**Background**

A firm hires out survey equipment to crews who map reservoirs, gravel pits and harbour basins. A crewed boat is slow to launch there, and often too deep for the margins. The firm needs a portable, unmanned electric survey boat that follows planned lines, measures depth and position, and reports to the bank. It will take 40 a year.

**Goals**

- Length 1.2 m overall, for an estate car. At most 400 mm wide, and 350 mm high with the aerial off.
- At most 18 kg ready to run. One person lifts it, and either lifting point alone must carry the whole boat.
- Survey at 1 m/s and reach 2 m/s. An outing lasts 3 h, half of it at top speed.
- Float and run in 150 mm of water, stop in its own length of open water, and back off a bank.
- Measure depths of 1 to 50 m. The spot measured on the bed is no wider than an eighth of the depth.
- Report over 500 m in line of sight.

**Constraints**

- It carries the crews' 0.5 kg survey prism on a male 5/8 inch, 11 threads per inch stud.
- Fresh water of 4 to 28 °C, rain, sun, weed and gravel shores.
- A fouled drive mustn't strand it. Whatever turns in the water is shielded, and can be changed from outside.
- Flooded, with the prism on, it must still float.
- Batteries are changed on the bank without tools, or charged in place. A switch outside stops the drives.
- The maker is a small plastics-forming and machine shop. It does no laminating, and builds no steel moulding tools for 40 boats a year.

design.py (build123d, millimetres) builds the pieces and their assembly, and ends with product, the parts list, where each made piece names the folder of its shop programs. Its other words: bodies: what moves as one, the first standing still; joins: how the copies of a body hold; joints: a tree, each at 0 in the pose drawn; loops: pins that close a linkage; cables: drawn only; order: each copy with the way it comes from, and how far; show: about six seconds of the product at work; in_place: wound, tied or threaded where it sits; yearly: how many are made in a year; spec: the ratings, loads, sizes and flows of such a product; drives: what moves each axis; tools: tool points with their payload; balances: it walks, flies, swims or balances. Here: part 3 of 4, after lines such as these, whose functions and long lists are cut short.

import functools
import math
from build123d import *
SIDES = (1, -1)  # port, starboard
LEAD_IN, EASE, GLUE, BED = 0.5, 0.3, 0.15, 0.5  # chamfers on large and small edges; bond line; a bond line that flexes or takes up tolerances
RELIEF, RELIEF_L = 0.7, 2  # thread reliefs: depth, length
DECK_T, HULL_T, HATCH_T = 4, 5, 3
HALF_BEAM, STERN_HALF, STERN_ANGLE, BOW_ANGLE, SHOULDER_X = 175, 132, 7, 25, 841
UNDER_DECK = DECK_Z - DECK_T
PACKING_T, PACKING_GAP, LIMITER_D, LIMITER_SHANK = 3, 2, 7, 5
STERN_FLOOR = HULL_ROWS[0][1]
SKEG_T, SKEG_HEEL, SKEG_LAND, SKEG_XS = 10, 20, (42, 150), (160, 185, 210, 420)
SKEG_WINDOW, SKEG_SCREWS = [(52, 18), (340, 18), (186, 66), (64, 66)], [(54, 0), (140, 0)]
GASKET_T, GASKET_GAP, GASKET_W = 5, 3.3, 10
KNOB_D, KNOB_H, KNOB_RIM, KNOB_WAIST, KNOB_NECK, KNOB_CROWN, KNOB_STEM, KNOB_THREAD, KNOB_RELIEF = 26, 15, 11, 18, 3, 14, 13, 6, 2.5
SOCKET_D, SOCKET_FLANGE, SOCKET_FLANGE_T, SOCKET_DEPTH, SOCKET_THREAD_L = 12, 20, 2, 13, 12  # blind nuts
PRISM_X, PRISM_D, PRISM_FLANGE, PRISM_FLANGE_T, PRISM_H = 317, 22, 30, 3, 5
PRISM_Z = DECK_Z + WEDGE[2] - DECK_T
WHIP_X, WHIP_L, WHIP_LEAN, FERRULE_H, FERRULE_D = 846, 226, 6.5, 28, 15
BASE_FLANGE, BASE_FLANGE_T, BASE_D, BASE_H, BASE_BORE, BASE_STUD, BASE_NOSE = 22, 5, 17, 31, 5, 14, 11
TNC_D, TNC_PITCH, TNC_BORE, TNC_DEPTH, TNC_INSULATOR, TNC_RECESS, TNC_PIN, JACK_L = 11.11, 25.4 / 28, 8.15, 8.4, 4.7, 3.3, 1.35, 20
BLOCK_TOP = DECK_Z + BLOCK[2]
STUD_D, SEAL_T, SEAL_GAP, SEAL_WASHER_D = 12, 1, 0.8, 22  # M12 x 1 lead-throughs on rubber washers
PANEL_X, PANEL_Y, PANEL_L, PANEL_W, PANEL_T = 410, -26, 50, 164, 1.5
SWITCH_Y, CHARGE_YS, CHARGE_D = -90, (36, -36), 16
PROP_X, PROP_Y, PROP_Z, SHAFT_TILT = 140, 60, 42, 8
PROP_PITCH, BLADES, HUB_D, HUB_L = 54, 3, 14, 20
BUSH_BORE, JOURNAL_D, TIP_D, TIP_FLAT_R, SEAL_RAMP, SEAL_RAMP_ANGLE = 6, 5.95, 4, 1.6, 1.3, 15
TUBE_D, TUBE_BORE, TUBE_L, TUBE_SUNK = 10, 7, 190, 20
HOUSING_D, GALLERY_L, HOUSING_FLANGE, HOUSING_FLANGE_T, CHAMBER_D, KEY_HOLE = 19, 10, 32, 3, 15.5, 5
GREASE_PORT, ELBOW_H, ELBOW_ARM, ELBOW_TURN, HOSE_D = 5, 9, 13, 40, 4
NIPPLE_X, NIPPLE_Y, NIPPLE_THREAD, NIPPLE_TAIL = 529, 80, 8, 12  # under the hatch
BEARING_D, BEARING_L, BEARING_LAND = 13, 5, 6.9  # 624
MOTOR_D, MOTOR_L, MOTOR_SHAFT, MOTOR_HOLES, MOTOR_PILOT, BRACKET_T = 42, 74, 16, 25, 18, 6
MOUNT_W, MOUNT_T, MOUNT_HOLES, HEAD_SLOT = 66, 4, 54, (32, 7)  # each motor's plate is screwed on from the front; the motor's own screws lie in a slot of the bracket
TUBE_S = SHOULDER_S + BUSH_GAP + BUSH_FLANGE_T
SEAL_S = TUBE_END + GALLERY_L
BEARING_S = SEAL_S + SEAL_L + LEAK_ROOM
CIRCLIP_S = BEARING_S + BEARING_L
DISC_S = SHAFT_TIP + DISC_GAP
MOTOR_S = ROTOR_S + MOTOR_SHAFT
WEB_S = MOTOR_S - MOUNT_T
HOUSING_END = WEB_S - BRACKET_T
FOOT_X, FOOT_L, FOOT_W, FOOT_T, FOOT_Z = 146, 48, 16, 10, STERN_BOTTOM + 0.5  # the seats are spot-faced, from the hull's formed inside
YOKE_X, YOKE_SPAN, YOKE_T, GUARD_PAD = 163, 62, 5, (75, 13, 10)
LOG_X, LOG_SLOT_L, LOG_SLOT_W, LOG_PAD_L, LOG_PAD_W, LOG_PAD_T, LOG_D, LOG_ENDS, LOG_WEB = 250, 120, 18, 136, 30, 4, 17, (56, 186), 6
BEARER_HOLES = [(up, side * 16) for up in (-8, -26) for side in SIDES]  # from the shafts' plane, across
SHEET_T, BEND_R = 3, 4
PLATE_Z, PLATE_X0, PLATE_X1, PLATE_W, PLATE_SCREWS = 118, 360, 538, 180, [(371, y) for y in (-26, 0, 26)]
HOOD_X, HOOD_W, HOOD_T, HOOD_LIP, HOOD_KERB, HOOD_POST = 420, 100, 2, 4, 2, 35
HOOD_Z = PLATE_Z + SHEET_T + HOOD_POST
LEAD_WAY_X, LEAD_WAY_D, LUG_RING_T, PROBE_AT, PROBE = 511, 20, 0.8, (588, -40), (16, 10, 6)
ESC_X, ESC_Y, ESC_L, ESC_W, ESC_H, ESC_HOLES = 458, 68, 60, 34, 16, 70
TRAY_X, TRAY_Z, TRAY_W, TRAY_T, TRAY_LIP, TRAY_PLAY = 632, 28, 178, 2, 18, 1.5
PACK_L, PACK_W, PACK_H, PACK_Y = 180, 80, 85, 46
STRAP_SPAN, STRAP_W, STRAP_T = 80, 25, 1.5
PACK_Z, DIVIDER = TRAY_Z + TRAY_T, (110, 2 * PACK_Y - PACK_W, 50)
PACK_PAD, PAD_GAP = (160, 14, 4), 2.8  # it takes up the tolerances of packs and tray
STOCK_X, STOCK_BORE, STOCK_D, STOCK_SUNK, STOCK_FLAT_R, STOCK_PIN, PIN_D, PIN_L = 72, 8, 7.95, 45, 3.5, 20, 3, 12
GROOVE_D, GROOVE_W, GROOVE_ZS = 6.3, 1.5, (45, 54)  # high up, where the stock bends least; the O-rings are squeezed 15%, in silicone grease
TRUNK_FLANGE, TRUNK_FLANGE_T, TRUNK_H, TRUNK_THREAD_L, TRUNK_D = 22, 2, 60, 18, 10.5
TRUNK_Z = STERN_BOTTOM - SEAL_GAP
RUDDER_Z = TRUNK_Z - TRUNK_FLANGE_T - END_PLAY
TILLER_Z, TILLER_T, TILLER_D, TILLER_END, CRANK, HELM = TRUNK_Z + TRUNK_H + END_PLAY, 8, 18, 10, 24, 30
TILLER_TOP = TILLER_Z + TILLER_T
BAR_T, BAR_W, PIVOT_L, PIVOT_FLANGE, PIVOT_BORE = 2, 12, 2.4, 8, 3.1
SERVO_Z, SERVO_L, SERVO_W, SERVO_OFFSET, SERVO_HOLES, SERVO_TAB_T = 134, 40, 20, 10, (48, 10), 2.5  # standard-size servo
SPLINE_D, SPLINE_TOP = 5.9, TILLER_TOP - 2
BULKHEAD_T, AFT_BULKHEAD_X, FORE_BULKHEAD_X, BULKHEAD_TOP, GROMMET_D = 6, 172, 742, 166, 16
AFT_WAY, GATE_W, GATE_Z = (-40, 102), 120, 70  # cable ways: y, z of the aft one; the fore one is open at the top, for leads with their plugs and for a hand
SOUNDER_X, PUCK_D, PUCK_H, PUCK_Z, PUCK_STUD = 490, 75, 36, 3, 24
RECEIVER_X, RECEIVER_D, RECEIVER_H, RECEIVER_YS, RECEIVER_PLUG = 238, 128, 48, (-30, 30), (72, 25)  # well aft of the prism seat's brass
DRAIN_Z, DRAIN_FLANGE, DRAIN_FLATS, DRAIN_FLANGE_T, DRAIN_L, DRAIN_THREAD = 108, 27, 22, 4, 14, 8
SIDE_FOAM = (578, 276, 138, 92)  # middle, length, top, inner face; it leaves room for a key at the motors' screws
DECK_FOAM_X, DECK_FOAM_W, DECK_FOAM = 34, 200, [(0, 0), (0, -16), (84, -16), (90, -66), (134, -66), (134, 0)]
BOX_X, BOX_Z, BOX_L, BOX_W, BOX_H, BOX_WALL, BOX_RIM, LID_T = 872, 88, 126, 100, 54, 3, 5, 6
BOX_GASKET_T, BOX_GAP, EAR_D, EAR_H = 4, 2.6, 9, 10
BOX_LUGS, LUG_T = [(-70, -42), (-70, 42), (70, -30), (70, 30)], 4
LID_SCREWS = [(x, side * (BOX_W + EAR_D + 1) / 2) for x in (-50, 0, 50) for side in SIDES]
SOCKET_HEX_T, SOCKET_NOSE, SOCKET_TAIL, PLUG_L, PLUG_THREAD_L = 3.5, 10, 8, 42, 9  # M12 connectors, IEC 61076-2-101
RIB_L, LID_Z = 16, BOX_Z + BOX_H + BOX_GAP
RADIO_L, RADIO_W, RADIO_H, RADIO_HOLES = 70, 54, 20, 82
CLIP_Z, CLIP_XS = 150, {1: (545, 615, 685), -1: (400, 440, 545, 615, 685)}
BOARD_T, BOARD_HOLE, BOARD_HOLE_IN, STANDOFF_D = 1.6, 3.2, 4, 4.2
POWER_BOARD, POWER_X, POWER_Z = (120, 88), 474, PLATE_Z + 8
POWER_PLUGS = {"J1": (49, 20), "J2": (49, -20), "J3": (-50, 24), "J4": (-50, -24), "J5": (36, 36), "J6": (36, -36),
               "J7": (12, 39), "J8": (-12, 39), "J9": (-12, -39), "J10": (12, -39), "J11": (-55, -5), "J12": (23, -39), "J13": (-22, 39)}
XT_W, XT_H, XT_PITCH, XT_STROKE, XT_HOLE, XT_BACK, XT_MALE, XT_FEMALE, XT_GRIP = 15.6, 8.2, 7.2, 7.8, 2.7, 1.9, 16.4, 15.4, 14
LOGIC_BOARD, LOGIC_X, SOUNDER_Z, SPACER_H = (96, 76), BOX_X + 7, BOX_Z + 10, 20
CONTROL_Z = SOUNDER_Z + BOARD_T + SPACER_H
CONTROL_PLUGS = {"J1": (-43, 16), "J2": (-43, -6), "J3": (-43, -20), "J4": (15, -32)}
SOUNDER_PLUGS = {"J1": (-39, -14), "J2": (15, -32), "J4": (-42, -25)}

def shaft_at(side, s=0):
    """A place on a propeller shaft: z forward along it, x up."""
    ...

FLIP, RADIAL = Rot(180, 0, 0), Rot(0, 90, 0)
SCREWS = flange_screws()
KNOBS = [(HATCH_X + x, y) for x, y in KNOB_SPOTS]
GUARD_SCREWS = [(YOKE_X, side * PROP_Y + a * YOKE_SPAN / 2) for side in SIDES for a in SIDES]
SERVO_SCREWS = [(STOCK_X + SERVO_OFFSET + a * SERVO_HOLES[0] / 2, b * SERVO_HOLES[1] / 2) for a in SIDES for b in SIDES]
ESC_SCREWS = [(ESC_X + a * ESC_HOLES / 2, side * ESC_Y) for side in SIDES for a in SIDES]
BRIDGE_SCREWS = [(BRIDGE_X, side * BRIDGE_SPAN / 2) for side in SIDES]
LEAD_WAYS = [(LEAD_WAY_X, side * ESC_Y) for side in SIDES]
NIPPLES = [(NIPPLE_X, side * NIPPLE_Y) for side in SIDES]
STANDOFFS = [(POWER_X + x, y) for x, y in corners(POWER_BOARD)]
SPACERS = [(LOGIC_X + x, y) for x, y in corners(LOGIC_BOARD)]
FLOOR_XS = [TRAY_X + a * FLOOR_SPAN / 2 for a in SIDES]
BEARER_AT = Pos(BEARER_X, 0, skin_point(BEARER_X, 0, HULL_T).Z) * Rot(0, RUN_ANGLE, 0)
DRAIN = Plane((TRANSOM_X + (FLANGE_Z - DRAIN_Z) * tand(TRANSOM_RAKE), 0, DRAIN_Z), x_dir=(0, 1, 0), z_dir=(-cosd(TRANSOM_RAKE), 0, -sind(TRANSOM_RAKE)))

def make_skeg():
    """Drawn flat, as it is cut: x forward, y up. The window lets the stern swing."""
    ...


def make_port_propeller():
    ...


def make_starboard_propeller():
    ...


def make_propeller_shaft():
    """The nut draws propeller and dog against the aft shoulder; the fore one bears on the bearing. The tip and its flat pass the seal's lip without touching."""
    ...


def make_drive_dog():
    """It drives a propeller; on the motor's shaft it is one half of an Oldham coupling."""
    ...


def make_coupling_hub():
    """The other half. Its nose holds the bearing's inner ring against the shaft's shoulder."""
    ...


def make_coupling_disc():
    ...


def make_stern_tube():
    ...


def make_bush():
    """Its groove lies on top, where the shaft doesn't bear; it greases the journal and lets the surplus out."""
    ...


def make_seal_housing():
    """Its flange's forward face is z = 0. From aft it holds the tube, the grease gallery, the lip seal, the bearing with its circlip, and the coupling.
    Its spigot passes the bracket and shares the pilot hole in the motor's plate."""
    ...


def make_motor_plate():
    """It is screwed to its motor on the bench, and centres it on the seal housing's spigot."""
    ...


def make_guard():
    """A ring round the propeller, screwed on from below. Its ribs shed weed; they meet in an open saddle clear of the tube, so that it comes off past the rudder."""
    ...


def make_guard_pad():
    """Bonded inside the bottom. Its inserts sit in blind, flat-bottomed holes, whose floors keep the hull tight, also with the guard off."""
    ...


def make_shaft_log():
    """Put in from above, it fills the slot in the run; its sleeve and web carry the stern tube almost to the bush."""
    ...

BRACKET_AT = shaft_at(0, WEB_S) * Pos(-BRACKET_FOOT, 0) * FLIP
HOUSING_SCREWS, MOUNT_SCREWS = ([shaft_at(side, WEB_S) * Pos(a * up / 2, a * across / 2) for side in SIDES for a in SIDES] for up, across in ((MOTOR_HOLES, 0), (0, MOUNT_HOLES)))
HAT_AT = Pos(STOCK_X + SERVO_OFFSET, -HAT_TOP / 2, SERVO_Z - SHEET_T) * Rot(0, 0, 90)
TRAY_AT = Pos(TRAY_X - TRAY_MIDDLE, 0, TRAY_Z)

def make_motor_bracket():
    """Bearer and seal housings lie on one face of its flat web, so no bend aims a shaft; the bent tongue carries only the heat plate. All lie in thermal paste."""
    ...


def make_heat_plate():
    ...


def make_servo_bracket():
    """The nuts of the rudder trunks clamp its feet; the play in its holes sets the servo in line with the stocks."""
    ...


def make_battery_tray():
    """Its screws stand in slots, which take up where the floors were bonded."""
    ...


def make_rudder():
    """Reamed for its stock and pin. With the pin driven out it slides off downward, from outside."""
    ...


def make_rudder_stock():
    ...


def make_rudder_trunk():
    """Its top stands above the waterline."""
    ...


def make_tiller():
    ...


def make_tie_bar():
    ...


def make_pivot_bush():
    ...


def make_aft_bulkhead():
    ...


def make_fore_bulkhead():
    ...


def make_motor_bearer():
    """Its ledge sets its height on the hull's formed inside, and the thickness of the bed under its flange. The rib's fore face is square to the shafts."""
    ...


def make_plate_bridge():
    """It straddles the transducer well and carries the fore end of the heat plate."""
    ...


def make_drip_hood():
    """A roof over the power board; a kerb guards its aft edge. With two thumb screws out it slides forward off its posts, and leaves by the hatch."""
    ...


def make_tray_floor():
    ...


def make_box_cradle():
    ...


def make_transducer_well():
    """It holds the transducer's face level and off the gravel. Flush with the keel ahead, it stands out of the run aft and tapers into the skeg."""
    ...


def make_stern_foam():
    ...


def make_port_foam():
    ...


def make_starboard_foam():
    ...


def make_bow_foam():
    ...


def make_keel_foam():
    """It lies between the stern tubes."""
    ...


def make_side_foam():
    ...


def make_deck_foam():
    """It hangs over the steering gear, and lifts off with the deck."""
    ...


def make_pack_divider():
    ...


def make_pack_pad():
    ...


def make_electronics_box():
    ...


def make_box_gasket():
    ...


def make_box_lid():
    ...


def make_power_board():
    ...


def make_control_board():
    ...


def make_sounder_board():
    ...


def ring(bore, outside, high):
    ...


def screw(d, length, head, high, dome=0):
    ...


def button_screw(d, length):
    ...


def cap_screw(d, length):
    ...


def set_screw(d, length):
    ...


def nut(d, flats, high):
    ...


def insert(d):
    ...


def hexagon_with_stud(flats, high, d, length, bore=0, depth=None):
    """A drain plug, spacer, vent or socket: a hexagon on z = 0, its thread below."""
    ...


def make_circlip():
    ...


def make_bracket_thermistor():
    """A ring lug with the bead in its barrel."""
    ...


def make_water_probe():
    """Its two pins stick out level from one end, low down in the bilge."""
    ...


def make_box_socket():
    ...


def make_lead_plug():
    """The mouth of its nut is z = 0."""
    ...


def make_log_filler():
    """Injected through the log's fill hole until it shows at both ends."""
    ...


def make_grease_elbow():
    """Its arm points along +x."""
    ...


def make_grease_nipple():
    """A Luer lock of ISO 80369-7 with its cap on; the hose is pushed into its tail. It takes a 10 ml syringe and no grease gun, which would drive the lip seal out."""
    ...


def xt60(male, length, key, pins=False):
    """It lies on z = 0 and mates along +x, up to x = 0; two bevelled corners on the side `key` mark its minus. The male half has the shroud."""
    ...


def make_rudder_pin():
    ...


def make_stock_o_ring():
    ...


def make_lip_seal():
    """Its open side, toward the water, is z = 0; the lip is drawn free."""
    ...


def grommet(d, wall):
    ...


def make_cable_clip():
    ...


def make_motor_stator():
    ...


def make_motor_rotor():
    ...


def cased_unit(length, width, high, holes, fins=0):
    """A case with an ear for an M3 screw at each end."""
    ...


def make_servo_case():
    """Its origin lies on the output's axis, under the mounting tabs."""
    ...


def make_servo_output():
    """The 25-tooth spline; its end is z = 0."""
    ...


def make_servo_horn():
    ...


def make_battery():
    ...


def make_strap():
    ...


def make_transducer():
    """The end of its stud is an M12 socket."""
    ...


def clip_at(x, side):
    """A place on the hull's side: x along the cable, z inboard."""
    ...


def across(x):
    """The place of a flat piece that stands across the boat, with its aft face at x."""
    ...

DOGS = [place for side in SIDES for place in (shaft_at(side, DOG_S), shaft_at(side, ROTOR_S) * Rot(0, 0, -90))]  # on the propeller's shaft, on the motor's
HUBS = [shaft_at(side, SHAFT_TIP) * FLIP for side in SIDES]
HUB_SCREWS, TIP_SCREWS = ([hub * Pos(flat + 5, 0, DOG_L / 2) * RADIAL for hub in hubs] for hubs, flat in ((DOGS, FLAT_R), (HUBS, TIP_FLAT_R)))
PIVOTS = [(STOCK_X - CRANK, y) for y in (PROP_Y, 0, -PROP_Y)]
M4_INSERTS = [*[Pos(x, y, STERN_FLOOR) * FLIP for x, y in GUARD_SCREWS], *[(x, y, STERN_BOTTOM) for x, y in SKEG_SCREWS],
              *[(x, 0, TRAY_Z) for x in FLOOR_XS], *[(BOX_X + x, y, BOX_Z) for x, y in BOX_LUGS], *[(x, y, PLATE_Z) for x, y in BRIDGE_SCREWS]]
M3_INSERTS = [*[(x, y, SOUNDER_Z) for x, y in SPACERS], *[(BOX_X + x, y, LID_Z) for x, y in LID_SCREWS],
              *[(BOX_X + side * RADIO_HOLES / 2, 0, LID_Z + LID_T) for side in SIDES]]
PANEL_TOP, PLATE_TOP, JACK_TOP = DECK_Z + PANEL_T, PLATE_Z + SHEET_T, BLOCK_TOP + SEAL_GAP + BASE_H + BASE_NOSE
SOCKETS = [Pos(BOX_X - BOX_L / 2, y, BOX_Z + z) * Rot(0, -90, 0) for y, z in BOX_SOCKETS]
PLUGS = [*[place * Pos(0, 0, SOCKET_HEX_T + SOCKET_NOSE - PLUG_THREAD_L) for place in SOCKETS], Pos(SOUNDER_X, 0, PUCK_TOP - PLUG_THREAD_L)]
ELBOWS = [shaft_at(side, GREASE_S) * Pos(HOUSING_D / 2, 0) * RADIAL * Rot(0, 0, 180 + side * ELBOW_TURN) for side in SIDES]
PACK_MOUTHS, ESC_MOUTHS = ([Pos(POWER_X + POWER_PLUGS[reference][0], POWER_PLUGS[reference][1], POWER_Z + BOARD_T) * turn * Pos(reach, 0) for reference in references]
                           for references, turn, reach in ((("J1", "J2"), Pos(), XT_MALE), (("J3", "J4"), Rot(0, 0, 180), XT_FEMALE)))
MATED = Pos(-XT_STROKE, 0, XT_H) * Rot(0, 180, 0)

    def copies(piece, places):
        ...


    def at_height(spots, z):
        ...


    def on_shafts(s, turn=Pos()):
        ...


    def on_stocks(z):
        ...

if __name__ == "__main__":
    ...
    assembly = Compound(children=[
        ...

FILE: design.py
        DRAIN.offset(SEAL_GAP + DRAIN_FLANGE_T).location * ring(8.4, 16, 1.6),  # Drain washer-1
        DRAIN.offset(SEAL_GAP + DRAIN_FLANGE_T + 1.6).location * hexagon_with_stud(13, 5.3, DRAIN_THREAD, 10),  # Drain plug-1

        Plane.XZ.offset(-SKEG_T / 2).location * make_skeg(),  # Skeg-1
        *copies(ring(4.3, 9, 0.8), at_height(SKEG_SCREWS, STERN_FLOOR)),  # Skeg washer
        *copies(button_screw(4, 12), at_height(SKEG_SCREWS, STERN_FLOOR + 0.8)),  # Skeg screw
        across(AFT_BULKHEAD_X) * make_aft_bulkhead(),  # Aft bulkhead-1
        across(FORE_BULKHEAD_X) * make_fore_bulkhead(),  # Fore bulkhead-1
        across(AFT_BULKHEAD_X) * Pos(*AFT_WAY) * grommet(GROMMET_D, BULKHEAD_T),  # Grommet-1
        *copies(make_cable_clip(), [clip_at(x, side) for side in SIDES for x in CLIP_XS[side]]),  # Cable clip
        Location((AFT_BULKHEAD_X + BULKHEAD_T, 0, BULKHEAD_TOP)) * make_stern_foam(),  # Stern foam-1
        Location((0, 0, 0)) * make_keel_foam(),  # Keel foam-1
        Location((DECK_FOAM_X, 0, UNDER_DECK)) * make_deck_foam(),  # Deck foam-1
        *copies(make_side_foam(), [Pos(SIDE_FOAM[0], 0, 0) * Rot(0, 0, turn) for turn in (0, 180)]),  # Side foam
        Location((FORE_BULKHEAD_X + BULKHEAD_T, 0, BULKHEAD_TOP)) * make_port_foam(),  # Port foam-1
        Location((FORE_BULKHEAD_X + BULKHEAD_T, 0, BULKHEAD_TOP)) * make_starboard_foam(),  # Starboard foam-1
        Location((BOX_X + BOX_LUGS[2][0] + RIB_L / 2, 0, BULKHEAD_TOP)) * make_bow_foam(),  # Bow foam-1
        Location((0, 0, 0)) * make_transducer_well(),  # Transducer well-1
        Location((SOUNDER_X, 0, PUCK_Z)) * make_transducer(),  # Transducer-1
        Location((*PROBE_AT, HULL_T + GLUE)) * make_water_probe(),  # Water probe-1
        *copies(insert(4), M4_INSERTS),  # Insert M4
        *copies(insert(3), M3_INSERTS),  # Insert M3

        *copies(make_shaft_log(), [(0, side * PROP_Y, 0) for side in SIDES]),  # Shaft log
        *copies(make_log_filler(), on_shafts(LOG_ENDS[0])),  # Log filler
        *copies(make_guard(), [(0, side * PROP_Y, 0) for side in SIDES]),  # Guard
        *copies(make_guard_pad(), [(YOKE_X, side * PROP_Y, STERN_FLOOR) for side in SIDES]),  # Guard pad
        *copies(ring(4.3, 9, 0.8), at_height(GUARD_SCREWS, FOOT_Z - YOKE_T - 0.8)),  # Guard washer
        *copies(button_screw(4, 16), [place * FLIP for place in at_height(GUARD_SCREWS, FOOT_Z - YOKE_T - 0.8)]),  # Guard screw
        *copies(make_stern_tube(), on_shafts(TUBE_S)),  # Stern tube
        *copies(make_bush(), on_shafts(TUBE_S)),  # Bush
        *copies(make_seal_housing(), on_shafts(HOUSING_END)),  # Seal housing
        *copies(cap_screw(3, 8), [place * Pos(0, 0, -BRACKET_T - HOUSING_FLANGE_T) * FLIP for place in HOUSING_SCREWS]),  # Housing screw
        *copies(make_grease_elbow(), ELBOWS),  # Grease elbow
        *copies(make_grease_nipple(), at_height(NIPPLES, PLATE_TOP)),  # Grease nipple
        *copies(nut(NIPPLE_THREAD, 13, 4), [place * FLIP * Rot(0, 0, 30) for place in at_height(NIPPLES, PLATE_Z)]),  # Nipple nut
        *copies(make_lip_seal(), on_shafts(SEAL_S)),  # Lip seal
        *copies(ring(TIP_D, BEARING_LAND, BEARING_L), on_shafts(BEARING_S)),  # Bearing inner ring
        *copies(ring(BEARING_LAND + 0.2, BEARING_D, BEARING_L), on_shafts(BEARING_S)),  # Bearing outer ring
        *copies(make_circlip(), on_shafts(CIRCLIP_S)),  # Circlip
        *copies(make_propeller_shaft(), on_shafts(0)),  # Propeller shaft
        shaft_at(1) * make_port_propeller(),  # Port propeller-1
        shaft_at(-1) * make_starboard_propeller(),  # Starboard propeller-1
        *copies(ring(4.3, 9, 0.8), on_shafts(-HUB_L / 2, FLIP)),  # Propeller washer
        *copies(nut(4, 7, 5), on_shafts(-HUB_L / 2 - 0.8, FLIP)),  # Propeller nut
        *copies(make_drive_dog(), DOGS),  # Drive dog
        *copies(make_coupling_hub(), HUBS),  # Coupling hub
        *copies(set_screw(4, 5), HUB_SCREWS),  # Hub screw
        *copies(set_screw(3, 5), TIP_SCREWS),  # Tip screw
        *copies(make_coupling_disc(), on_shafts(DISC_S)),  # Coupling disc
        *copies(make_motor_stator(), on_shafts(MOTOR_S)),  # Motor stator
        *copies(make_motor_rotor(), on_shafts(MOTOR_S, Rot(0, 0, -90))),  # Motor rotor
        *copies(make_motor_plate(), on_shafts(WEB_S)),  # Motor plate
        *copies(cap_screw(3, 10), [place * Pos(0, a * MOTOR_HOLES / 2) for place in on_shafts(WEB_S, FLIP) for a in SIDES]),  # Motor screw
        *copies(cap_screw(4, 10), [place * Pos(0, 0, MOUNT_T) for place in MOUNT_SCREWS]),  # Mount screw
        BEARER_AT * make_motor_bearer(),  # Motor bearer-1
        BRACKET_AT * make_motor_bracket(),  # Motor bracket-1
        *copies(ring(4.3, 9, 0.8), [shaft_at(0, WEB_S) * Pos(*spot) for spot in BEARER_HOLES]),  # Bracket washer
        *copies(cap_screw(4, 16), [shaft_at(0, WEB_S + 0.8) * Pos(*spot) for spot in BEARER_HOLES]),  # Bracket screw
        Location((0, 0, PLATE_Z)) * make_heat_plate(),  # Heat plate-1
        Location((*PLATE_SCREWS[1], PLATE_TOP)) * make_bracket_thermistor(),  # Bracket thermistor-1
        *copies(button_screw(4, 10), [(x, y, PLATE_TOP + LUG_RING_T * (y == 0)) for x, y in PLATE_SCREWS]),  # Plate screw
        Location((0, 0, 0)) * make_plate_bridge(),  # Plate bridge-1
        *copies(hexagon_with_stud(7, HOOD_POST, 4, 8, 4, 10), at_height(BRIDGE_SCREWS, PLATE_TOP)),  # Hood post
        Location((0, 0, 0)) * make_drip_hood(),  # Drip hood-1
        *copies(screw(4, 10, 16, 3.5, EASE), at_height(BRIDGE_SCREWS, HOOD_Z + HOOD_LIP)),  # Hood screw
        *copies(grommet(LEAD_WAY_D, SHEET_T), [place * FLIP for place in at_height(LEAD_WAYS, PLATE_TOP)]),  # Plate grommet
        *copies(cased_unit(ESC_L, ESC_W, ESC_H, ESC_HOLES, 7), [(ESC_X, side * ESC_Y, PLATE_TOP) for side in SIDES]),  # Motor controller
        *copies(button_screw(3, 6), at_height(ESC_SCREWS, PLATE_TOP + 3)),  # Controller screw
        *copies(ring(3, STANDOFF_D, POWER_Z - PLATE_Z), at_height(STANDOFFS, PLATE_Z)),  # Standoff
        Location((POWER_X, 0, POWER_Z)) * make_power_board(),  # Power board-1
        *copies(xt60(True, XT_BACK + XT_MALE, 1, pins=True), PACK_MOUTHS),  # Pack socket
        *copies(xt60(False, XT_STROKE + XT_GRIP, 1), [mouth * MATED for mouth in PACK_MOUTHS]),  # Pack plug
        *copies(xt60(False, XT_BACK + XT_FEMALE, -1, pins=True), ESC_MOUTHS),  # Controller socket
        *copies(xt60(True, XT_STROKE + XT_GRIP, -1), [mouth * MATED for mouth in ESC_MOUTHS]),  # Controller plug
        *copies(button_screw(3, 6), at_height(STANDOFFS, POWER_Z + BOARD_T) + at_height(SPACERS, CONTROL_Z + BOARD_T)),  # Board screw

        *copies(make_rudder_trunk(), on_stocks(TRUNK_Z)),  # Rudder trunk
        *copies(make_rudder(), on_stocks(RUDDER_Z)),  # Rudder
        *copies(make_rudder_stock(), on_stocks(RUDDER_Z)),  # Rudder stock
        *copies(make_rudder_pin(), [place * Rot(90, 0, 0) * Pos(0, 0, -PIN_L / 2) for place in on_stocks(RUDDER_Z - STOCK_PIN)]),  # Rudder pin
        *copies(make_stock_o_ring(), [place for z in GROOVE_ZS for place in on_stocks(RUDDER_Z + z + GROOVE_W / 2)]),  # Stock O-ring
        *copies(make_tiller(), on_stocks(TILLER_Z)),  # Tiller
        *copies(set_screw(4, 5), [place * Pos(STOCK_FLAT_R + 5, 0, 0) * RADIAL for place in on_stocks(TILLER_Z + TILLER_T / 2)]),  # Tiller screw
        HAT_AT * make_servo_bracket(),  # Servo bracket-1
        Location((STOCK_X, 0, SERVO_Z)) * make_servo_case(),  # Servo case-1
        Location((STOCK_X, 0, SPLINE_TOP)) * make_servo_output(),  # Servo output-1
        Location((STOCK_X, 0, TILLER_TOP)) * make_servo_horn(),  # Servo horn-1
        Location((STOCK_X, 0, TILLER_TOP)) * button_screw(3, 6),  # Horn screw-1
        *copies(button_screw(3, 6), at_height(SERVO_SCREWS, SERVO_Z + SERVO_TAB_T)),  # Servo screw
        Location((STOCK_X - CRANK, 0, TILLER_TOP + (PIVOT_L - BAR_T) / 2)) * make_tie_bar(),  # Tie bar-1
        *copies(make_pivot_bush(), at_height(PIVOTS, TILLER_TOP)),  # Pivot bush
        *copies(button_screw(3, 8), at_height(PIVOTS, TILLER_TOP + PIVOT_L + 1)),  # Pivot screw

        *copies(make_tray_floor(), [(x - TRAY_X, 0, 0) for x in FLOOR_XS]),  # Tray floor
        TRAY_AT * make_battery_tray(),  # Battery tray-1
        *copies(button_screw(4, 8), [(x, 0, PACK_Z) for x in FLOOR_XS]),  # Tray screw
        Location((TRAY_X, 0, PACK_Z)) * make_pack_divider(),  # Pack divider-1
        across(TRAY_X + (PACK_L + PAD_GAP - PACK_PAD[2]) / 2) * Pos(0, PACK_Z + TRAY_LIP - PACK_PAD[1] / 2) * make_pack_pad(),  # Pack pad-1
        *copies(make_battery(), [(TRAY_X, side * PACK_Y, PACK_Z) for side in SIDES]),  # Battery
        *copies(make_strap(), [(TRAY_X + a * STRAP_SPAN / 2, 0, TRAY_Z) for a in SIDES]),  # Strap

        Location((0, 0, 0)) * make_box_cradle(),  # Box cradle-1
        Location((BOX_X, 0, BOX_Z)) * make_electronics_box(),  # Electronics box-1
        *copies(button_screw(4, 10), [(BOX_X + x, y, BOX_Z + LUG_T) for x, y in BOX_LUGS]),  # Box screw
        *copies(make_box_socket(), SOCKETS),  # Box socket
        *copies(nut(STUD_D, 15, 4), [place * Pos(0, 0, -BOX_WALL) * FLIP for place in SOCKETS]),  # Box nut
        *copies(make_lead_plug(), PLUGS),  # Lead plug
        Location((LOGIC_X, 0, SOUNDER_Z)) * make_sounder_board(),  # Sounder board-1
        *copies(hexagon_with_stud(5.5, SPACER_H, 3, 6, 3, 8), at_height(SPACERS, SOUNDER_Z + BOARD_T)),  # Spacer
        Location((LOGIC_X, 0, CONTROL_Z)) * make_control_board(),  # Control board-1
        Location((BOX_X, 0, LID_Z - BOX_GASKET_T)) * make_box_gasket(),  # Box gasket-1
        Location((BOX_X, 0, LID_Z)) * make_box_lid(),  # Box lid-1
        *copies(button_screw(3, 10), [(BOX_X + x, y, LID_Z + LID_T) for x, y in LID_SCREWS]),  # Lid screw
        Location((BOX_X, 0, LID_Z + LID_T)) * cased_unit(RADIO_L, RADIO_W, RADIO_H, RADIO_HOLES),  # Radio-1
        *copies(button_screw(3, 6), [(BOX_X + side * RADIO_HOLES / 2, 0, LID_Z + LID_T + 3) for side in SIDES]),  # Radio screw
    ])


# ---------------------------------------------------------------- the product

def names(piece, *numbers):
    """Copies by number; one number alone counts them from 1."""
    return [f"{piece}-{n}" for n in (range(1, numbers[0] + 1) if len(numbers) == 1 else numbers)]


def made(name, material, finish, **more):
    return {name: {"folder": name.lower().replace(" ", "_"), "material": material, "finish": finish, **more}}


def bought(name, title, **more):
    return {name: {"bought": title, **more}}


def thread(male, d, pitch, z0, z1, x=0, y=0):
    return {"male": male, "d": d, "pitch": pitch, "from": [x, y, z0], "to": [x, y, z1]}


def put(what, way=(0, 0, 1), travel=200):
    return {"put": [what] if isinstance(what, str) else what, "from": list(way), "travel": travel}


def moved(what, *path):
    return {"put": [what] if isinstance(what, str) else what, "path": [list(move) for move in path]}


def group(name, first, *steps):
    return {"group": name, "steps": [{"put": [first] if isinstance(first, str) else first}, *steps]}


def cable(d, finish, start, points, end):
    """It leaves its first point along `start` and arrives along `end`; a fourth item of a point is its way there."""
    spots = [Vector(*point[:3]) for point in points]
    ways = [Vector(start), *[(b - a).normalized() + (c - b).normalized() for a, b, c in zip(spots, spots[1:], spots[2:])], Vector(end)]
    ways = [Vector(point[3]) if len(point) > 3 else way for point, way in zip(points, ways)]
    return {"d": d, "finish": finish, "through": [["hull", list(spot), list(way.normalized())] for spot, way in zip(spots, ways)]}


FORE, AFT, RISE, FALL = (1, 0, 0), (-1, 0, 0), (0, 0, 1), (0, 0, -1)
AHEAD = shaft_at(0).z_axis.direction
LIFT = Vector(0, 0, 200)


def plug(reference, high, dx=0, dy=0):
    x, y = POWER_PLUGS[reference]
    return POWER_X + x + dx, y + dy, POWER_Z + BOARD_T + high


def clipped(side, xs, across_clip=0):
    return [(*(clip_at(x, side) * Pos(0, across_clip, 5.5)).position, tuple(clip_at(x, side).x_axis.direction)) for x in xs]


def lead_end(n):
    return tuple((PLUGS[n] * Pos(0, 0, PLUG_L)).position)


def pigtail(n, plug_at, board_z, d=2.5, aside=0):
    """From a socket in the box's wall to its board."""
    start = tuple((SOCKETS[n] * Pos(0, aside, -SOCKET_TAIL)).position)
    return cable(d, "grey plastic", FORE, [start, (LOGIC_X - LOGIC_BOARD[0] / 2 + 3, plug_at[1], board_z + BOARD_T + 2.5)], FORE)


def solder_cup(mouth, dy):
    """Where a lead leaves its XT60 plug."""
    return tuple((mouth * Pos(XT_GRIP, 0, XT_H / 2)).position + Vector(0, dy, 0))


def grease_hose(side, elbow):
    """Over the bracket and outboard of the motor, up to its nipple."""
    return cable(HOSE_D, "clear", elbow.x_axis.direction, [tuple((elbow * Pos(ELBOW_ARM, 0, ELBOW_H)).position), (396, side * 84, 106), (440, side * 86, 108), (484, side * 86, 96),
                                                           (510, side * 82, 90, FORE), (NIPPLE_X, side * NIPPLE_Y, PLATE_TOP - NIPPLE_TAIL)], RISE)


def to_box(side, n):
    """Along the fore bulkhead, and through its gate to a plug."""
    return [(735, side * 98, 146, (0, -side, -0.35)), (736, side * 48, 127, (0, -side, -0.25)), lead_end(n)]


def harness():
    """The leads of the deck's switch, sockets, receiver and antenna hang in loops, so that the deck lifts far enough to unplug them."""
    leads, port, starboard = [], (0, 1, 0), (0, -1, 0)
    for side, pack, output, charge, signal in zip(SIDES, PACK_MOUTHS, ESC_MOUTHS, ("J5", "J6"), ("J8", "J9")):
        y, aft_end, fore_end, mid = side * ESC_Y, ESC_X - ESC_L / 2, ESC_X + ESC_L / 2, PLATE_TOP + 10
        for pole, colour in ((-side, "red plastic"), (side, "black plastic")):
            wide, top = pole * XT_PITCH / 2, TRAY_X + 22 - PACK_L / 2  # a pair keeps its spacing round each turn
            gap = side * wide
            leads.append(cable(3.5, colour, RISE, [(top, side * PACK_Y - gap, PACK_Z + PACK_H + 12), (top + 17, side * 54 - gap, 144, FORE), (top + 35 - wide, side * 37, 139, (0, -side, -0.2)),
                                                   (top + 17, *solder_cup(pack, gap)[1:], AFT), solder_cup(pack, gap)], AFT))
            leads.append(cable(3, colour, AFT, [solder_cup(output, gap), (373 + wide, side * 46, mid, (0, side, 0)), (396, y - gap, mid, FORE), (aft_end, y - gap, mid)], FORE))
        for k, colour in zip((-1, 0, 1), ("yellow plastic", "blue plastic", "white plastic")):
            motor = (shaft_at(side, MOTOR_S + MOTOR_L) * Pos(8, 0)).position + Vector(0, 4 * k, 0)
            leads.append(cable(3, colour, FORE, [(fore_end, y + 4 * k, mid), (LEAD_WAY_X - 11, y + 4 * k, mid, FORE), (LEAD_WAY_X + 1, y + 4 * k, PLATE_Z, FALL), tuple(motor)], -AHEAD))
        leads.append(cable(2.5, "grey rubber", RISE, [(aft_end + 3, y, PLATE_TOP + ESC_H), (446, side * 54, 152), plug(signal, 7)], FALL))
        leads.append(cable(3.5, "black rubber", FALL, [(PANEL_X, side * abs(CHARGE_YS[0]), PANEL_TOP + SEAL_GAP - 20), (392, side * 47, 145, AFT), (370, side * 30, 147, (0, -side, 0.1)),
                                                       (390, side * 12, 151), (440, side * 5, 152, FORE), (492, side * 5, 152, FORE), (510, side * 23, 152, (0, side, 0)), plug(charge, 11)], FALL))
    leads += [
        *map(grease_hose, SIDES, ELBOWS),
        cable(3, "black rubber", FALL, [(PANEL_X, SWITCH_Y, UNDER_DECK - 16), (394, -86, 142, AFT), (362, -56, 139), (368, -16, 139), (406, -5, 146, FORE), plug("J11", 7)], FALL),
        cable(2, "black rubber", FORE, [(PLATE_SCREWS[1][0] + 17, 0, PLATE_TOP + 2), (403, 6, 134), (422, 13, 144), (445, 24, 147), plug("J13", 7)], FALL),
        cable(2, "black rubber", RISE, [(*PROBE_AT, HULL_T + GLUE + PROBE[2]), (578, -40, 19, AFT), (548, -39, 19, AFT), (533, -38, 38, RISE), (516, -42, 68),
                                        (LEAD_WAY_X + 5, -ESC_Y, 104, RISE), (LEAD_WAY_X + 5, -ESC_Y, 128, RISE), (506, -53, 150), plug("J12", 7)], FALL),
        cable(3, "black rubber", FORE, [(STOCK_X + SERVO_OFFSET + SERVO_L / 2, 0, SERVO_Z - 20), (124, -12, 104), (AFT_BULKHEAD_X + 3, *AFT_WAY, FORE), (215, -56, 95), (258, -86, 81), (335, -102, 78, FORE),
                                        (360, -116, 112), *clipped(-1, CLIP_XS[-1][:2], 3), (470, -108, 150), (482, -56, 152), plug("J10", 7)], FALL),
        cable(6, "grey rubber", RISE, [plug("J7", 7), (486, 57, 152.6, port), (500, 108, 152), *clipped(1, CLIP_XS[1]), *to_box(1, 0)], FORE),
        cable(5, "black rubber", FORE, [(RECEIVER_X + RECEIVER_PLUG[0], 0, UNDER_DECK + RECEIVER_PLUG[1]), (328, 20, 202, port), (346, 41, 198, FORE), (365, 20, 190, starboard), (358, -40, 170),
                                        (358, -96, 158), *clipped(-1, CLIP_XS[-1], -3), *to_box(-1, 2)], FORE),
        cable(5, "black rubber", RISE, [lead_end(4), (504, -12, 114.5, (4, -3, 0)), (520, -27, 94, FALL), (525, -32, 42, FALL), (550, -30, 14, FORE), (712, -30, 14, FORE),
                                        (736, -28, 40, RISE), (738, -24, 80, RISE), lead_end(3)], FORE),  # two pairs, each in its own screen
        cable(4, "blue rubber", AFT, [(BOX_X - RADIO_L / 2, 12, LID_Z + LID_T + 12), (765, 2, 158, AFT), (746, 0, 141, FALL), lead_end(1)], FORE),
        *[pigtail(n, CONTROL_PLUGS[reference], CONTROL_Z) for n, reference in enumerate(("J1", "J2", "J3"))],
        pigtail(3, SOUNDER_PLUGS["J1"], SOUNDER_Z, 2.5, 2.5), pigtail(3, SOUNDER_PLUGS["J4"], SOUNDER_Z, 1.5, -2.5),
        cable(3, "black rubber", RISE, [(BOX_X + 22, 0, LID_Z + LID_T + RADIO_H), (889, 16, 186), (866, 40, 188), (836, 32, 188), (820, 0, 188), (836, -30, 189), (862, -28, 190), (861, -7, 197),
                                        (WHIP_X, 0, BLOCK_TOP - BASE_STUD, RISE), (WHIP_X, 0, JACK_TOP - JACK_L)], RISE),
        cable(1.2, "grey plastic", RISE, [(LOGIC_X + SOUNDER_PLUGS["J2"][0], SOUNDER_PLUGS["J2"][1], SOUNDER_Z + 8), (LOGIC_X + 15, -42, CONTROL_Z, RISE), (LOGIC_X + 15, -42, CONTROL_Z + 11, RISE),
                                          (LOGIC_X + 15, -37, CONTROL_Z + 16), (LOGIC_X + CONTROL_PLUGS["J4"][0], CONTROL_PLUGS["J4"][1], CONTROL_Z + 8)], FALL)]
    return leads


def hub_screw(n):
    return put(f"Hub screw-{n}", HUB_SCREWS[n - 1].z_axis.direction, 12)


def drive_line_order(n):
    """On the bench, to the bracket; n is 1 for port, 2 for starboard."""
    return [
        group(f"line {n}", f"Seal housing-{n}", put(f"Lip seal-{n}", AHEAD, 60), put([f"Bearing inner ring-{n}", f"Bearing outer ring-{n}"], AHEAD, 50), put(f"Circlip-{n}", AHEAD, 45),
              put(f"Stern tube-{n}", -AHEAD, 30), put(f"Bush-{n}", -AHEAD, 20), put(f"Propeller shaft-{n}", -AHEAD, 220),
              put(f"Coupling hub-{n}", AHEAD, 45), put(f"Tip screw-{n}", TIP_SCREWS[n - 1].z_axis.direction, 12), put(f"Coupling disc-{n}", AHEAD, 35)),
        put(f"@line {n}", -AHEAD, 40), put(names("Housing screw", 2 * n - 1, 2 * n), -AHEAD, 80), put(f"Grease elbow-{n}", ELBOWS[n - 1].z_axis.direction, 20)]


def motor_order(n):
    """Into the finished hull, as when a motor, bearing or seal is changed."""
    pair = (2 * n - 1, 2 * n)
    return [
        group(f"motor {n}", [f"Motor stator-{n}", f"Motor rotor-{n}"], put(f"Motor plate-{n}", -AHEAD, 20), put(names("Motor screw", *pair), -AHEAD, 20), put(f"Drive dog-{2 * n}", -AHEAD, 20), hub_screw(2 * n)),
        moved(f"@motor {n}", AHEAD * 20, LIFT), moved(names("Mount screw", *pair), AHEAD * 15, LIFT)]


def stern_gear_order(n, propeller_name):
    """From outside, between shaft and rudder, as when a guard or propeller is changed."""
    pair, outboard = (2 * n - 1, 2 * n), (0, SIDES[n - 1] * HALF_BEAM, 0)
    return [
        moved(f"Drive dog-{pair[0]}", AHEAD * -39, outboard), hub_screw(pair[0]),
        moved(f"Guard-{n}", AHEAD * -33, (0, 0, -12), outboard), put(names("Guard washer", *pair), FALL, 100), put(names("Guard screw", *pair), FALL, 100),
        moved(propeller_name, AHEAD * -29, outboard), moved(f"Propeller washer-{n}", AHEAD * -10, outboard), moved(f"Propeller nut-{n}", AHEAD * -10, outboard)]


def rudder_order(n):
    """The rudder goes onto its stock from outside, as when it is changed."""
    return [
        group(f"stock {n}", f"Rudder stock-{n}", put(f"Stock O-ring-{n}", RISE, 35), put(f"Stock O-ring-{n + 2}", RISE, 25)),
        put(f"@stock {n}", FALL, 140), put(f"Tiller-{n}"), put(f"Tiller screw-{n}", FORE, 12),
        put(f"Rudder-{n}", FALL, 100), put(f"Rudder pin-{n}", (0, 1, 0), 15)]


def shaft_body(n, propeller_name):
    own = ("Propeller shaft", "Propeller washer", "Propeller nut", "Bearing inner ring", "Coupling hub", "Tip screw", "Coupling disc", "Motor rotor")
    return [propeller_name, *[f"{piece}-{n}" for piece in own], *names("Drive dog", 2 * n - 1, 2 * n), *names("Hub screw", 2 * n - 1, 2 * n)]


def rudder_body(n):
    own = ("Rudder", "Rudder stock", "Rudder pin", "Tiller", "Tiller screw")
    return [*[f"{piece}-{n}" for piece in own], *names("Stock O-ring", n, n + 2), f"Pivot bush-{2 * n - 1}", f"Pivot screw-{2 * n - 1}"]


WHITE, BLUE, ALLOY, BRIGHT = "white plastic", "#9fc3e0 plastic", "aluminium 5052-H32", "stainless steel 316"
MOTOR = "brushless DC motor 42 x 74, 400 rpm/V, 14.4 V 200 W"
SERVO = "waterproof standard servo 40 x 20, 5 V 2 N m, 25-tooth spline"
ANTENNA = "2.4 GHz collinear whip antenna with sealed TNC plug"
CLIPS = sum(map(len, CLIP_XS.values()))
BAR_Z = TILLER_TOP + PIVOT_L / 2

product = {
    "name": "Autonomous survey boat, 1.2 m",
    "yearly": 40,
    "pieces": {
        **made("Hull", "ASA", WHITE), **made("Deck", "ASA", WHITE), **made("Hatch", "ASA", WHITE),
        **made("Flange frame", "ASA", WHITE), **made("Skeg", "ASA", WHITE),
        **made("Hull packing", "foam", "black rubber"), **made("Hatch gasket", "foam", "grey rubber"), **made("Box gasket", "foam", "black rubber"),  # closed-cell EPDM sponge
        **made("Fender", "PA12", "white paint"), **made("Handle", ALLOY, "white paint"), **made("Switch panel", BRIGHT, "stainless steel"),
        **made("Knob", BRIGHT, "stainless steel", threads=[thread(True, KNOB_THREAD, 1, -KNOB_RELIEF, -KNOB_STEM)]),

        **made("Blind nut", "brass C360", "brass", threads=[thread(False, KNOB_THREAD, 1, DECK_T + GASKET_GAP, DECK_T + GASKET_GAP - SOCKET_THREAD_L)]),
        **made("Prism seat", "brass C360", "brass"), **made("Antenna base", "brass C360", "nickel"),
        **made("Drain seat", "brass C360", "brass", threads=[thread(True, STUD_D, 1, -RELIEF_L, -DRAIN_L), thread(False, DRAIN_THREAD, 1.25, DRAIN_FLANGE_T, -DRAIN_L)]),
        **made("Aft bulkhead", "ABS", "light grey plastic"), **made("Fore bulkhead", "ABS", "light grey plastic"), **made("Transducer well", "PA12", "white paint"),
        # Closed-cell polystyrene of 35 kg/m3, cut with a hot wire
        **made("Stern foam", "foam", BLUE), **made("Side foam", "foam", BLUE), **made("Bow foam", "foam", BLUE), **made("Deck foam", "foam", BLUE), **made("Hatch foam", "foam", BLUE),
        **made("Keel foam", "foam", BLUE), **made("Port foam", "foam", BLUE), **made("Starboard foam", "foam", BLUE),
        **made("Shaft log", "PA12", "white paint"), **made("Guard", "PA12", WHITE), **made("Guard pad", "ASA", WHITE), **made("Rudder", "PA12", WHITE),
        **made("Port propeller", "PA12", "black plastic"), **made("Starboard propeller", "PA12", "black plastic"),
        **made("Stern tube", "brass C360", "brass"), **made("Bush", "phosphor bronze", "bronze"), **made("Seal housing", "aluminium 6061-T6", "aluminium"),
        **made("Propeller shaft", BRIGHT, "stainless steel"), **made("Drive dog", BRIGHT, "stainless steel"), **made("Coupling hub", BRIGHT, "stainless steel"),
        **made("Coupling disc", "acetal (POM)", "black plastic"), **made("Drip hood", "PA12", "grey plastic"), **made("Motor plate", ALLOY, "aluminium"),
        **made("Motor bearer", "aluminium 6061-T6", "aluminium"), **made("Plate bridge", "PA12", "grey plastic"), **made("Motor bracket", ALLOY, "aluminium"), **made("Heat plate", ALLOY, "aluminium"),
        **made("Rudder trunk", "brass C360", "brass", threads=[thread(True, STUD_D, 1, RELIEF_L, TRUNK_THREAD_L - 1)]),
        **made("Rudder stock", BRIGHT, "stainless steel"), **made("Tiller", "aluminium 6061-T6", "aluminium"),
        **made("Servo bracket", ALLOY, "aluminium"), **made("Tie bar", BRIGHT, "stainless steel"), **made("Pivot bush", "brass C360", "brass"),
        **made("Tray floor", "PA12", "grey plastic"), **made("Battery tray", ALLOY, "aluminium"), **made("Pack divider", "foam", "dark grey rubber"), **made("Pack pad", "foam", "black rubber"),
        **made("Box cradle", "PA12", "grey plastic"), **made("Electronics box", "PA12", "dark grey paint"), **made("Box lid", "PA12", "dark grey paint"),
        **made("Power board", "FR4", "green plastic"), **made("Control board", "FR4", "green plastic"), **made("Sounder board", "FR4", "green plastic"),

        **{name: {"bought": size, "material": BRIGHT, "finish": "stainless steel"} for size, group_of in {  # all A4 stainless
            "ISO7380 M4x8": ("Tray screw",), "ISO7380 M4x10": ("Flange screw", "Box screw", "Plate screw"), "ISO7380 M4x14": ("Fender screw",),
            "ISO7380 M4x12": ("Skeg screw", "Receiver screw"), "ISO7380 M4x16": ("Guard screw",), "ISO10642 M4x20": ("Handle screw",),
            "ISO7380 M3x6": ("Controller screw", "Board screw", "Servo screw", "Horn screw", "Radio screw"), "ISO7380 M3x8": ("Pivot screw",), "ISO7380 M3x10": ("Lid screw",),
            "ISO4762 M3x8": ("Housing screw",), "ISO4762 M3x10": ("Motor screw",), "ISO4762 M4x10": ("Mount screw",), "ISO4762 M4x16": ("Bracket screw",),
            "ISO4026 M4x5": ("Hub screw", "Tiller screw"), "ISO4026 M3x5": ("Tip screw",), "ISO2338 3x12": ("Rudder pin",),
            "ISO7089 M4": ("Propeller washer", "Guard washer", "Bracket washer"), "ISO10511 M4": ("Propeller nut",), "ISO4035 M12x1": ("Stud nut",), "ISO4035 M8x1": ("Nipple nut",),
            "ISO4017 M8x10": ("Drain plug",), "STANDOFF M3x8": ("Standoff",)}.items() for name in group_of},
        **bought("Skeg washer", "NYLON M4"), **bought("Drain washer", "NYLON M8"),
        **bought("Log filler", "filled epoxy resin, injected", material="epoxy resin", finish="grey plastic", grams=7),
        **bought("Grease elbow", "push-in elbow M5 for 4 mm hose", material="brass C360", finish="nickel", grams=6, threads=[thread(True, GREASE_PORT, 0.8, 0, -4.5)]),
        **bought("Grease nipple", "bulkhead Luer lock nipple ISO 80369-7 with cap, M8 x 1, for 4 mm hose", material="brass C360", finish="nickel", grams=8, threads=[thread(True, NIPPLE_THREAD, 1, 0, -NIPPLE_TAIL)]),
        **bought("Hood post", "hexagon spacer M4 x 35, male-female", material="brass C360", finish="nickel", grams=12,
                 threads=[thread(True, 4, 0.7, 0, -8), thread(False, 4, 0.7, HOOD_POST, HOOD_POST - 10)]),
        **bought("Hood screw", "knurled thumb screw DIN 653 M4 x 10", material="stainless steel 303", finish="stainless steel", grams=6, threads=[thread(True, 4, 0.7, 0, -10)]),
        **{name: {"bought": title, "material": "PA6", "finish": "#e8b818 plastic", "grams": 4} for name, title in {
            "Pack socket": "right-angle board connector XT60PW-M, 30 A", "Pack plug": "connector XT60H-F, 30 A, on the pack's lead",
            "Controller socket": "right-angle board connector XT60PW-F, 30 A", "Controller plug": "connector XT60H-M, 30 A, on the controller's lead"}.items()},
        **bought("Insert M4", "INSERT M4x6"), **bought("Insert M3", "INSERT M3x4"),
        **bought("Flange insert", "headed heat-set insert M4 x 7, head 7 x 2", material="brass C360", finish="brass", grams=0.8, threads=[thread(False, 4, 0.7, 0, PACKING_GAP + LIMITER_SHANK)]),
        **bought("Box socket", "keyed M12 panel socket with seal and leads, IP67; 12 poles for the trunk, 4 poles 250 V in three codings for the others", material="brass C360", finish="nickel", grams=12,
                 threads=[thread(True, STUD_D, 1, 0, -SOCKET_TAIL), thread(True, STUD_D, 1, SOCKET_HEX_T, SOCKET_HEX_T + SOCKET_NOSE)]),
        **bought("Box nut", "panel nut M12 x 1", material="brass C360", finish="nickel", grams=3, threads=[thread(False, STUD_D, 1, 0, 4)]),
        **bought("Lead plug", "keyed M12 plug, moulded on its lead, IP67", material="PVC", finish="black plastic", grams=14, threads=[thread(False, STUD_D, 1, 0, PLUG_THREAD_L)]),
        **bought("Vent", "screw-in membrane vent M12 x 1, IP67", material="PA6", finish=WHITE, grams=3, threads=[thread(True, STUD_D, 1, 0, -12)]),
        **{name: {"bought": "BEARING 624", "material": "stainless steel 420", "finish": "stainless steel"} for name in ("Bearing inner ring", "Bearing outer ring")},  # sealed, 2RS
        **bought("Circlip", "circlip DIN 472 13 x 1", material="stainless spring steel 301", finish="stainless steel", grams=0.4, flexible=True),
        **bought("Stock O-ring", "ORING 6x1", material="rubber NBR"),
        **bought("Sealing washer", "EPDM sealing washer 12 x 22 x 1", material="rubber EPDM", finish="black rubber", grams=0.3),
        **bought("Socket washer", "EPDM sealing washer 16 x 22 x 1", material="rubber EPDM", finish="black rubber", grams=0.2),
        **bought("Plate grommet", "rubber grommet 20 x 16 for 3 mm wall", material="rubber EPDM", finish="black rubber", grams=1.5),
        **bought("Antenna jack", "sealed TNC jack insert in a brass sleeve, on a 50 ohm lead", material="brass C360", finish="nickel", grams=2),
        **bought("Lip seal", "radial shaft seal 6 x 11 x 4 NBR, stainless spring", material="rubber NBR", finish="black rubber", grams=1),
        **bought("Grommet", "rubber grommet 16 x 12 for 6 mm wall", material="rubber EPDM", finish="black rubber", grams=2),
        **bought("Cable clip", "adhesive cable clip 16 x 22", material="PA6", finish=WHITE, grams=1),
        **bought("Bracket thermistor", "NTC thermistor 10k in an M4 ring lug", material="copper", finish="nickel", grams=2),
        **bought("Water probe", "two-pin water probe, self-adhesive", material="ABS", finish="black plastic", grams=3),
        **bought("Spacer", "hexagon spacer M3 x 20, male-female", material="brass C360", finish="brass", grams=4,
                 threads=[thread(True, 3, 0.5, 0, -6), thread(False, 3, 0.5, SPACER_H, SPACER_H - 8)]),
        **bought("Strap", "hook-and-loop battery strap 25 mm with buckle", material="fabric", finish="black fabric", grams=15),
        **bought("Motor stator", MOTOR, material="aluminium 6061-T6", finish="#20242a paint", grams=310,
                 threads=[thread(False, 3, 0.5, 0, 7, y=side * MOTOR_HOLES / 2) for side in SIDES]),
        **bought("Motor rotor", MOTOR, material="stainless steel 420", finish="stainless steel", grams=100),
        **bought("Motor controller", "waterproof sensorless brushless motor controller 14.4 V 30 A, reversing", material="aluminium 6061-T6", finish="#2b55a0 paint", grams=70),
        **bought("Servo case", SERVO, material="PA6-GF30", finish="black plastic", grams=60),
        **bought("Servo output", SERVO, material="stainless steel 304", finish="stainless steel", grams=2, threads=[thread(False, 3, 0.5, 0, -6)]),
        **bought("Servo horn", "aluminium servo horn, 25-tooth spline, 24 mm", material="aluminium 6061-T6", finish="#b02020 paint", grams=4, threads=[thread(False, 3, 0.5, 0, -4, x=-CRANK)]),
        **bought("Battery", "sealed lithium-ion battery pack 14.4 V 20 Ah with handle, protection board, thermistor and XT60 lead", material="ABS", finish="#27406e plastic", grams=2000),
        **bought("Transducer", "echo sounder transducer 200 kHz 6 deg with thermometer and M12 socket", material="PVC", finish="black plastic", grams=450,
                 threads=[thread(True, STUD_D, 1, PUCK_H + 2, PUCK_H + PUCK_STUD)]),
        **bought("Satellite receiver", "DGPS receiver with antenna, 12 V 2 W, RS-232", material="ASA", finish=WHITE, grams=600,
                 threads=[thread(False, 4, 0.7, 0, 8, y=y) for y in RECEIVER_YS]),
        **bought("Radio", "2.4 GHz wireless LAN serial unit, 5 V 1.5 W", material="aluminium 6061-T6", finish="aluminium", grams=110),
        **bought("Whip ferrule", ANTENNA, material="PVC", finish="black plastic", grams=15, threads=[thread(False, TNC_D, TNC_PITCH, 0, BASE_NOSE - LEAD_IN)]),
        **bought("Whip", ANTENNA, material="stainless steel 304", finish="stainless steel", grams=25),
        **bought("Marker tape", "survey marker ribbon 25 mm", material="fabric", finish="#ff5c9e fabric", grams=2, flexible=True),
        **bought("Main switch", "sealed toggle switch 12 mm, 30 V 6 A", material="PBT-GF30", finish="black plastic", grams=25, threads=[thread(True, STUD_D, 1, 0, 11)]),
        **bought("Switch boot", "toggle switch half boot with M12 nut", material="brass C360", finish="dark grey rubber", grams=8, threads=[thread(False, STUD_D, 1, 0, 6)]),
        **bought("Charge socket", "capped panel socket 16 mm, 2 poles, 7 A, IP67", material="brass C360", finish="#8a7448 metal", grams=35, threads=[thread(True, CHARGE_D, 1, 0, -15)]),
        **bought("Socket nut", "panel nut M16 x 1", material="brass C360", finish="nickel", grams=4, threads=[thread(False, CHARGE_D, 1, 0, 4)]),
    },
    "bodies": {
        "hull": ["Hull-1"],
        "port shaft": shaft_body(1, "Port propeller-1"), "starboard shaft": shaft_body(2, "Starboard propeller-1"),
        "servo horn": ["Servo output-1", "Servo horn-1", "Horn screw-1", "Pivot bush-2", "Pivot screw-2"], "tie bar": ["Tie bar-1"],
        "port rudder": rudder_body(1), "starboard rudder": rudder_body(2)},
    "joins": [
        # Methacrylate adhesive, which fills the gaps to the formed shells
        *[[copy, "Hull-1", "glue"] for copy in ("Aft bulkhead-1", "Fore bulkhead-1", "Skeg-1", "Plate bridge-1", "Box cradle-1", "Transducer well-1",
                                               *names("Tray floor", 2), *names("Shaft log", 2), *names("Guard pad", 2))],
        *[[copy, "Deck-1", "glue"] for copy in ("Flange frame-1", "Prism seat-1", *names("Blind nut", len(KNOBS)))],
        # Epoxy; the stern tubes are cast into their logs as the bracket holds them
        *[[f"{part}-{n}", f"{seat}-{n}", "glue"] for n in (1, 2) for part, seat in (("Stern tube", "Seal housing"), ("Log filler", "Stern tube"), ("Log filler", "Shaft log"))],
        # Elastic polyurethane, which also seals round the bearer and the jack, and the holes under handles and panel; a knife parts it
        *[[copy, "Deck-1", "glue"] for copy in ("Switch panel-1", "Deck foam-1", *names("Handle", 2))],
        *[[copy, "Hull-1", "glue"] for copy in ("Motor bearer-1", "Keel foam-1", *names("Side foam", 2))], ["Antenna jack-1", "Antenna base-1", "glue"],
        ["Stern foam-1", "Aft bulkhead-1", "glue"], ["Stern foam-1", "Keel foam-1", "glue"], ["Bow foam-1", "Box cradle-1", "glue"], ["Hatch foam-1", "Hatch-1", "glue"],
        *[[f"{name} foam-1", seat, "glue"] for name in ("Port", "Starboard") for seat in ("Fore bulkhead-1", "Box cradle-1")],
        # Self-adhesive
        *[[copy, "Hull-1", "glue"] for copy in ("Hull packing-1", "Water probe-1", *names("Cable clip", CLIPS))],
        ["Hatch gasket-1", "Hatch-1", "glue"], ["Box gasket-1", "Box lid-1", "glue"], ["Pack divider-1", "Battery tray-1", "glue"], ["Pack pad-1", "Battery tray-1", "glue"],
        # Medium thread locker, which a key undoes
        *[[f"Hub screw-{n}", f"Drive dog-{n}", "glue"] for n in range(1, 5)],
        *[[f"Pivot screw-{n}", arm, "glue"] for n, arm in enumerate(("Tiller-1", "Servo horn-1", "Tiller-2"), 1)], ["Horn screw-1", "Servo output-1", "glue"],
        *[[f"Motor screw-{n}", f"Motor stator-{(n + 1) // 2}", "glue"] for n in range(1, 5)],
        *[[f"{part}-{n}", f"{seat}-{n}", "glue"] for n in (1, 2) for part, seat in (("Tip screw", "Coupling hub"), ("Tiller screw", "Tiller"), ("Stud nut", "Rudder trunk"), ("Grease elbow", "Seal housing"))],
        *[[f"{name} socket-{n}", "Power board-1", "solder"] for n in (1, 2) for name in ("Pack", "Controller")],
        *[[f"{name} plug-{n}", f"{name} socket-{n}", "press"] for n in (1, 2) for name in ("Pack", "Controller")],  # their sprung contacts grip
        *[[f"Bush-{n}", f"Stern tube-{n}", "press"] for n in (1, 2)],  # with retaining compound; the dog shuts it in
        *[[f"Circlip-{n}", f"Seal housing-{n}", "snap"] for n in (1, 2)],
        *[[f"Lip seal-{n}", f"Seal housing-{n}", "press"] for n in (1, 2)], *[[f"Rudder pin-{n}", f"{seat}-{n}", "press"] for n in (1, 2) for seat in ("Rudder stock", "Rudder")],
        ["Servo horn-1", "Servo output-1", "press"],  # it slides on a 25-tooth spline, and its screw holds it
        *[[copy, "Heat plate-1", "press"] for copy in names("Standoff", 4)],  # self-clinching
        # Knurled inserts, melted in
        *[[f"Insert M4-{n}", seat, "press"] for n, seat in enumerate(
            ["Guard pad-1"] * 2 + ["Guard pad-2"] * 2 + ["Skeg-1"] * 2 + names("Tray floor", 2) + ["Box cradle-1"] * 4 + ["Plate bridge-1"] * 2, 1)],
        *[[f"Insert M3-{n}", seat, "press"] for n, seat in enumerate(["Electronics box-1"] * 10 + ["Box lid-1"] * 2, 1)],
        *[[copy, "Flange frame-1", "press"] for copy in names("Flange insert", len(SCREWS))],
        ["Marker tape-1", "Whip-1", "tie"]],
    "joints": [
        *[{"name": f"{name} propeller", "type": "hinge", "on": "hull", "moves": f"{name} shaft", "at": shaft_at(side, TUBE_S + TUBE_L / 2).position, "axis": AHEAD}
          for name, side in zip(("port", "starboard"), SIDES)],
        {"name": "helm", "type": "hinge", "on": "hull", "moves": "servo horn", "at": [STOCK_X, 0, SERVO_Z + 8], "axis": RISE, "range": [-HELM, HELM]},
        {"name": "tie bar", "type": "hinge", "on": "servo horn", "moves": "tie bar", "at": [*PIVOTS[1], BAR_Z], "axis": RISE, "range": [-HELM, HELM]},
        *[{"name": f"{name} rudder", "type": "hinge", "on": "hull", "moves": f"{name} rudder", "at": [STOCK_X, side * PROP_Y, TRUNK_Z + TRUNK_H / 2], "axis": RISE, "range": [-HELM, HELM]}
          for name, side in zip(("port", "starboard"), SIDES)]],
    "loops": [{"between": ["tie bar", f"{name} rudder"], "at": [*pivot, BAR_Z], "axis": RISE} for name, pivot in zip(("port", "starboard"), PIVOTS[::2])],
    # 400 rpm/V gives 0.024 N m/A: 14 A rated and 30 A peak; 5,500 rpm lightly loaded, 4,800 at the rated torque. Each propeller takes about 0.27 N m for 33 N at rest,
    # and 0.2 N m for 22 N at 2.3 m/s and 5,150 rpm, where the hull drags about 35 N. Both rudders together ask 0.4 N m at most, going astern.
    # At the rated torque each motor with its controller loses 35 W; bracket and bearer (1.3 K/W a side) keep the motor's face 45 K over the water, and half that at 2.3 m/s.
    "drives": [
        *[{"joint": f"{name} propeller", "by": [f"Motor stator-{n}", f"Motor rotor-{n}"], "rated": 0.33, "peak": 0.7, "speed": 33000} for n, name in enumerate(("port", "starboard"), 1)],
        {"joint": "helm", "by": ["Servo case-1", "Servo output-1"], "rated": 0.8, "peak": 2, "speed": 300}],
    "tools": [{"on": "Prism seat-1", "at": [PRISM_X, 0, PRISM_Z + PRISM_H], "payload_kg": 0.5}],
    "balances": True,
    # Rails
    #   packs, 14.4 V:  each battery -> power board J1, J2 -> 20 A fuse; the deck sockets charge the packs through J5, J6 and 5 A fuses
    #   motors, 14.4 V, 14 A rated and 30 A peak each:  its own pack -> relay K1, K2 -> shunt -> J3, J4 -> controller -> three leads to the motor (no brakes, no encoders)
    #   watch:  the autopilot throttles back a motor that takes over 14 A for a second, and both when the bracket's thermistor (J13) passes 70 C; the water probe (J12) sends it home
    #   stop:  both packs feed the deck switch on J11 through diodes and a 3 A fuse; opened, it drops both relays and cuts servo and electronics
    #   servo, 5 V, 2 A:  converter on the power board -> J10, with the steering pulse
    #   electronics, 14.4 V, 0.4 A:  J7 -> trunk cable -> box socket -> control board J1; the trunk also carries both packs' voltages and currents, thermistor, probe and the pulses for J8, J9 and J10
    #   logic, 12 V, 5 V and 3.3 V:  regulators on the control board; the receiver (J3, RS-232) takes 12 V, the radio (J2) 5 V, the sounder board (J4) 14.4 V;
    #           the radio's plug has five ways, so it enters neither J3 nor J4, which have four; J3's contacts stand 2 mm apart and J4's 2.5 mm, so their plugs can't be swapped
    #   log:  the memory card stays in the sealed box, and is read out over the radio
    #   sounder:  8 V from its own regulator for the gate driver; J1 (250 V) -> box socket -> a pair in a screen of its own -> transducer (70 W pings, 190 V);
    #             J4, filtered and clamped -> the lead's other pair -> thermometer
    #   radio:  it feeds the whip through a 50 ohm lead
    # The two clear hoses carry grease from the nipples under the hatch to the seal housings.
    "cables": harness(),
    "order": [
        {"put": ["Hull-1"]},
        put([*names("Shaft log", 2), "Motor bearer-1", "Transducer well-1", *names("Tray floor", 2), "Box cradle-1", "Keel foam-1", "Water probe-1"]), put(names("Insert M4", *range(7, 13))),
        *[step for n in (1, 2) for step in (group(f"pad {n}", f"Guard pad-{n}", put(names("Insert M4", 2 * n - 1, 2 * n), FALL, 12)), put(f"@pad {n}"))],
        put("Sealing washer-6", DRAIN.z_dir, 40), put("Drain seat-1", DRAIN.z_dir, 40), moved("Stud nut-6", DRAIN.z_dir * -15, LIFT),
        group("drive", "Motor bracket-1", *drive_line_order(1), *drive_line_order(2)),
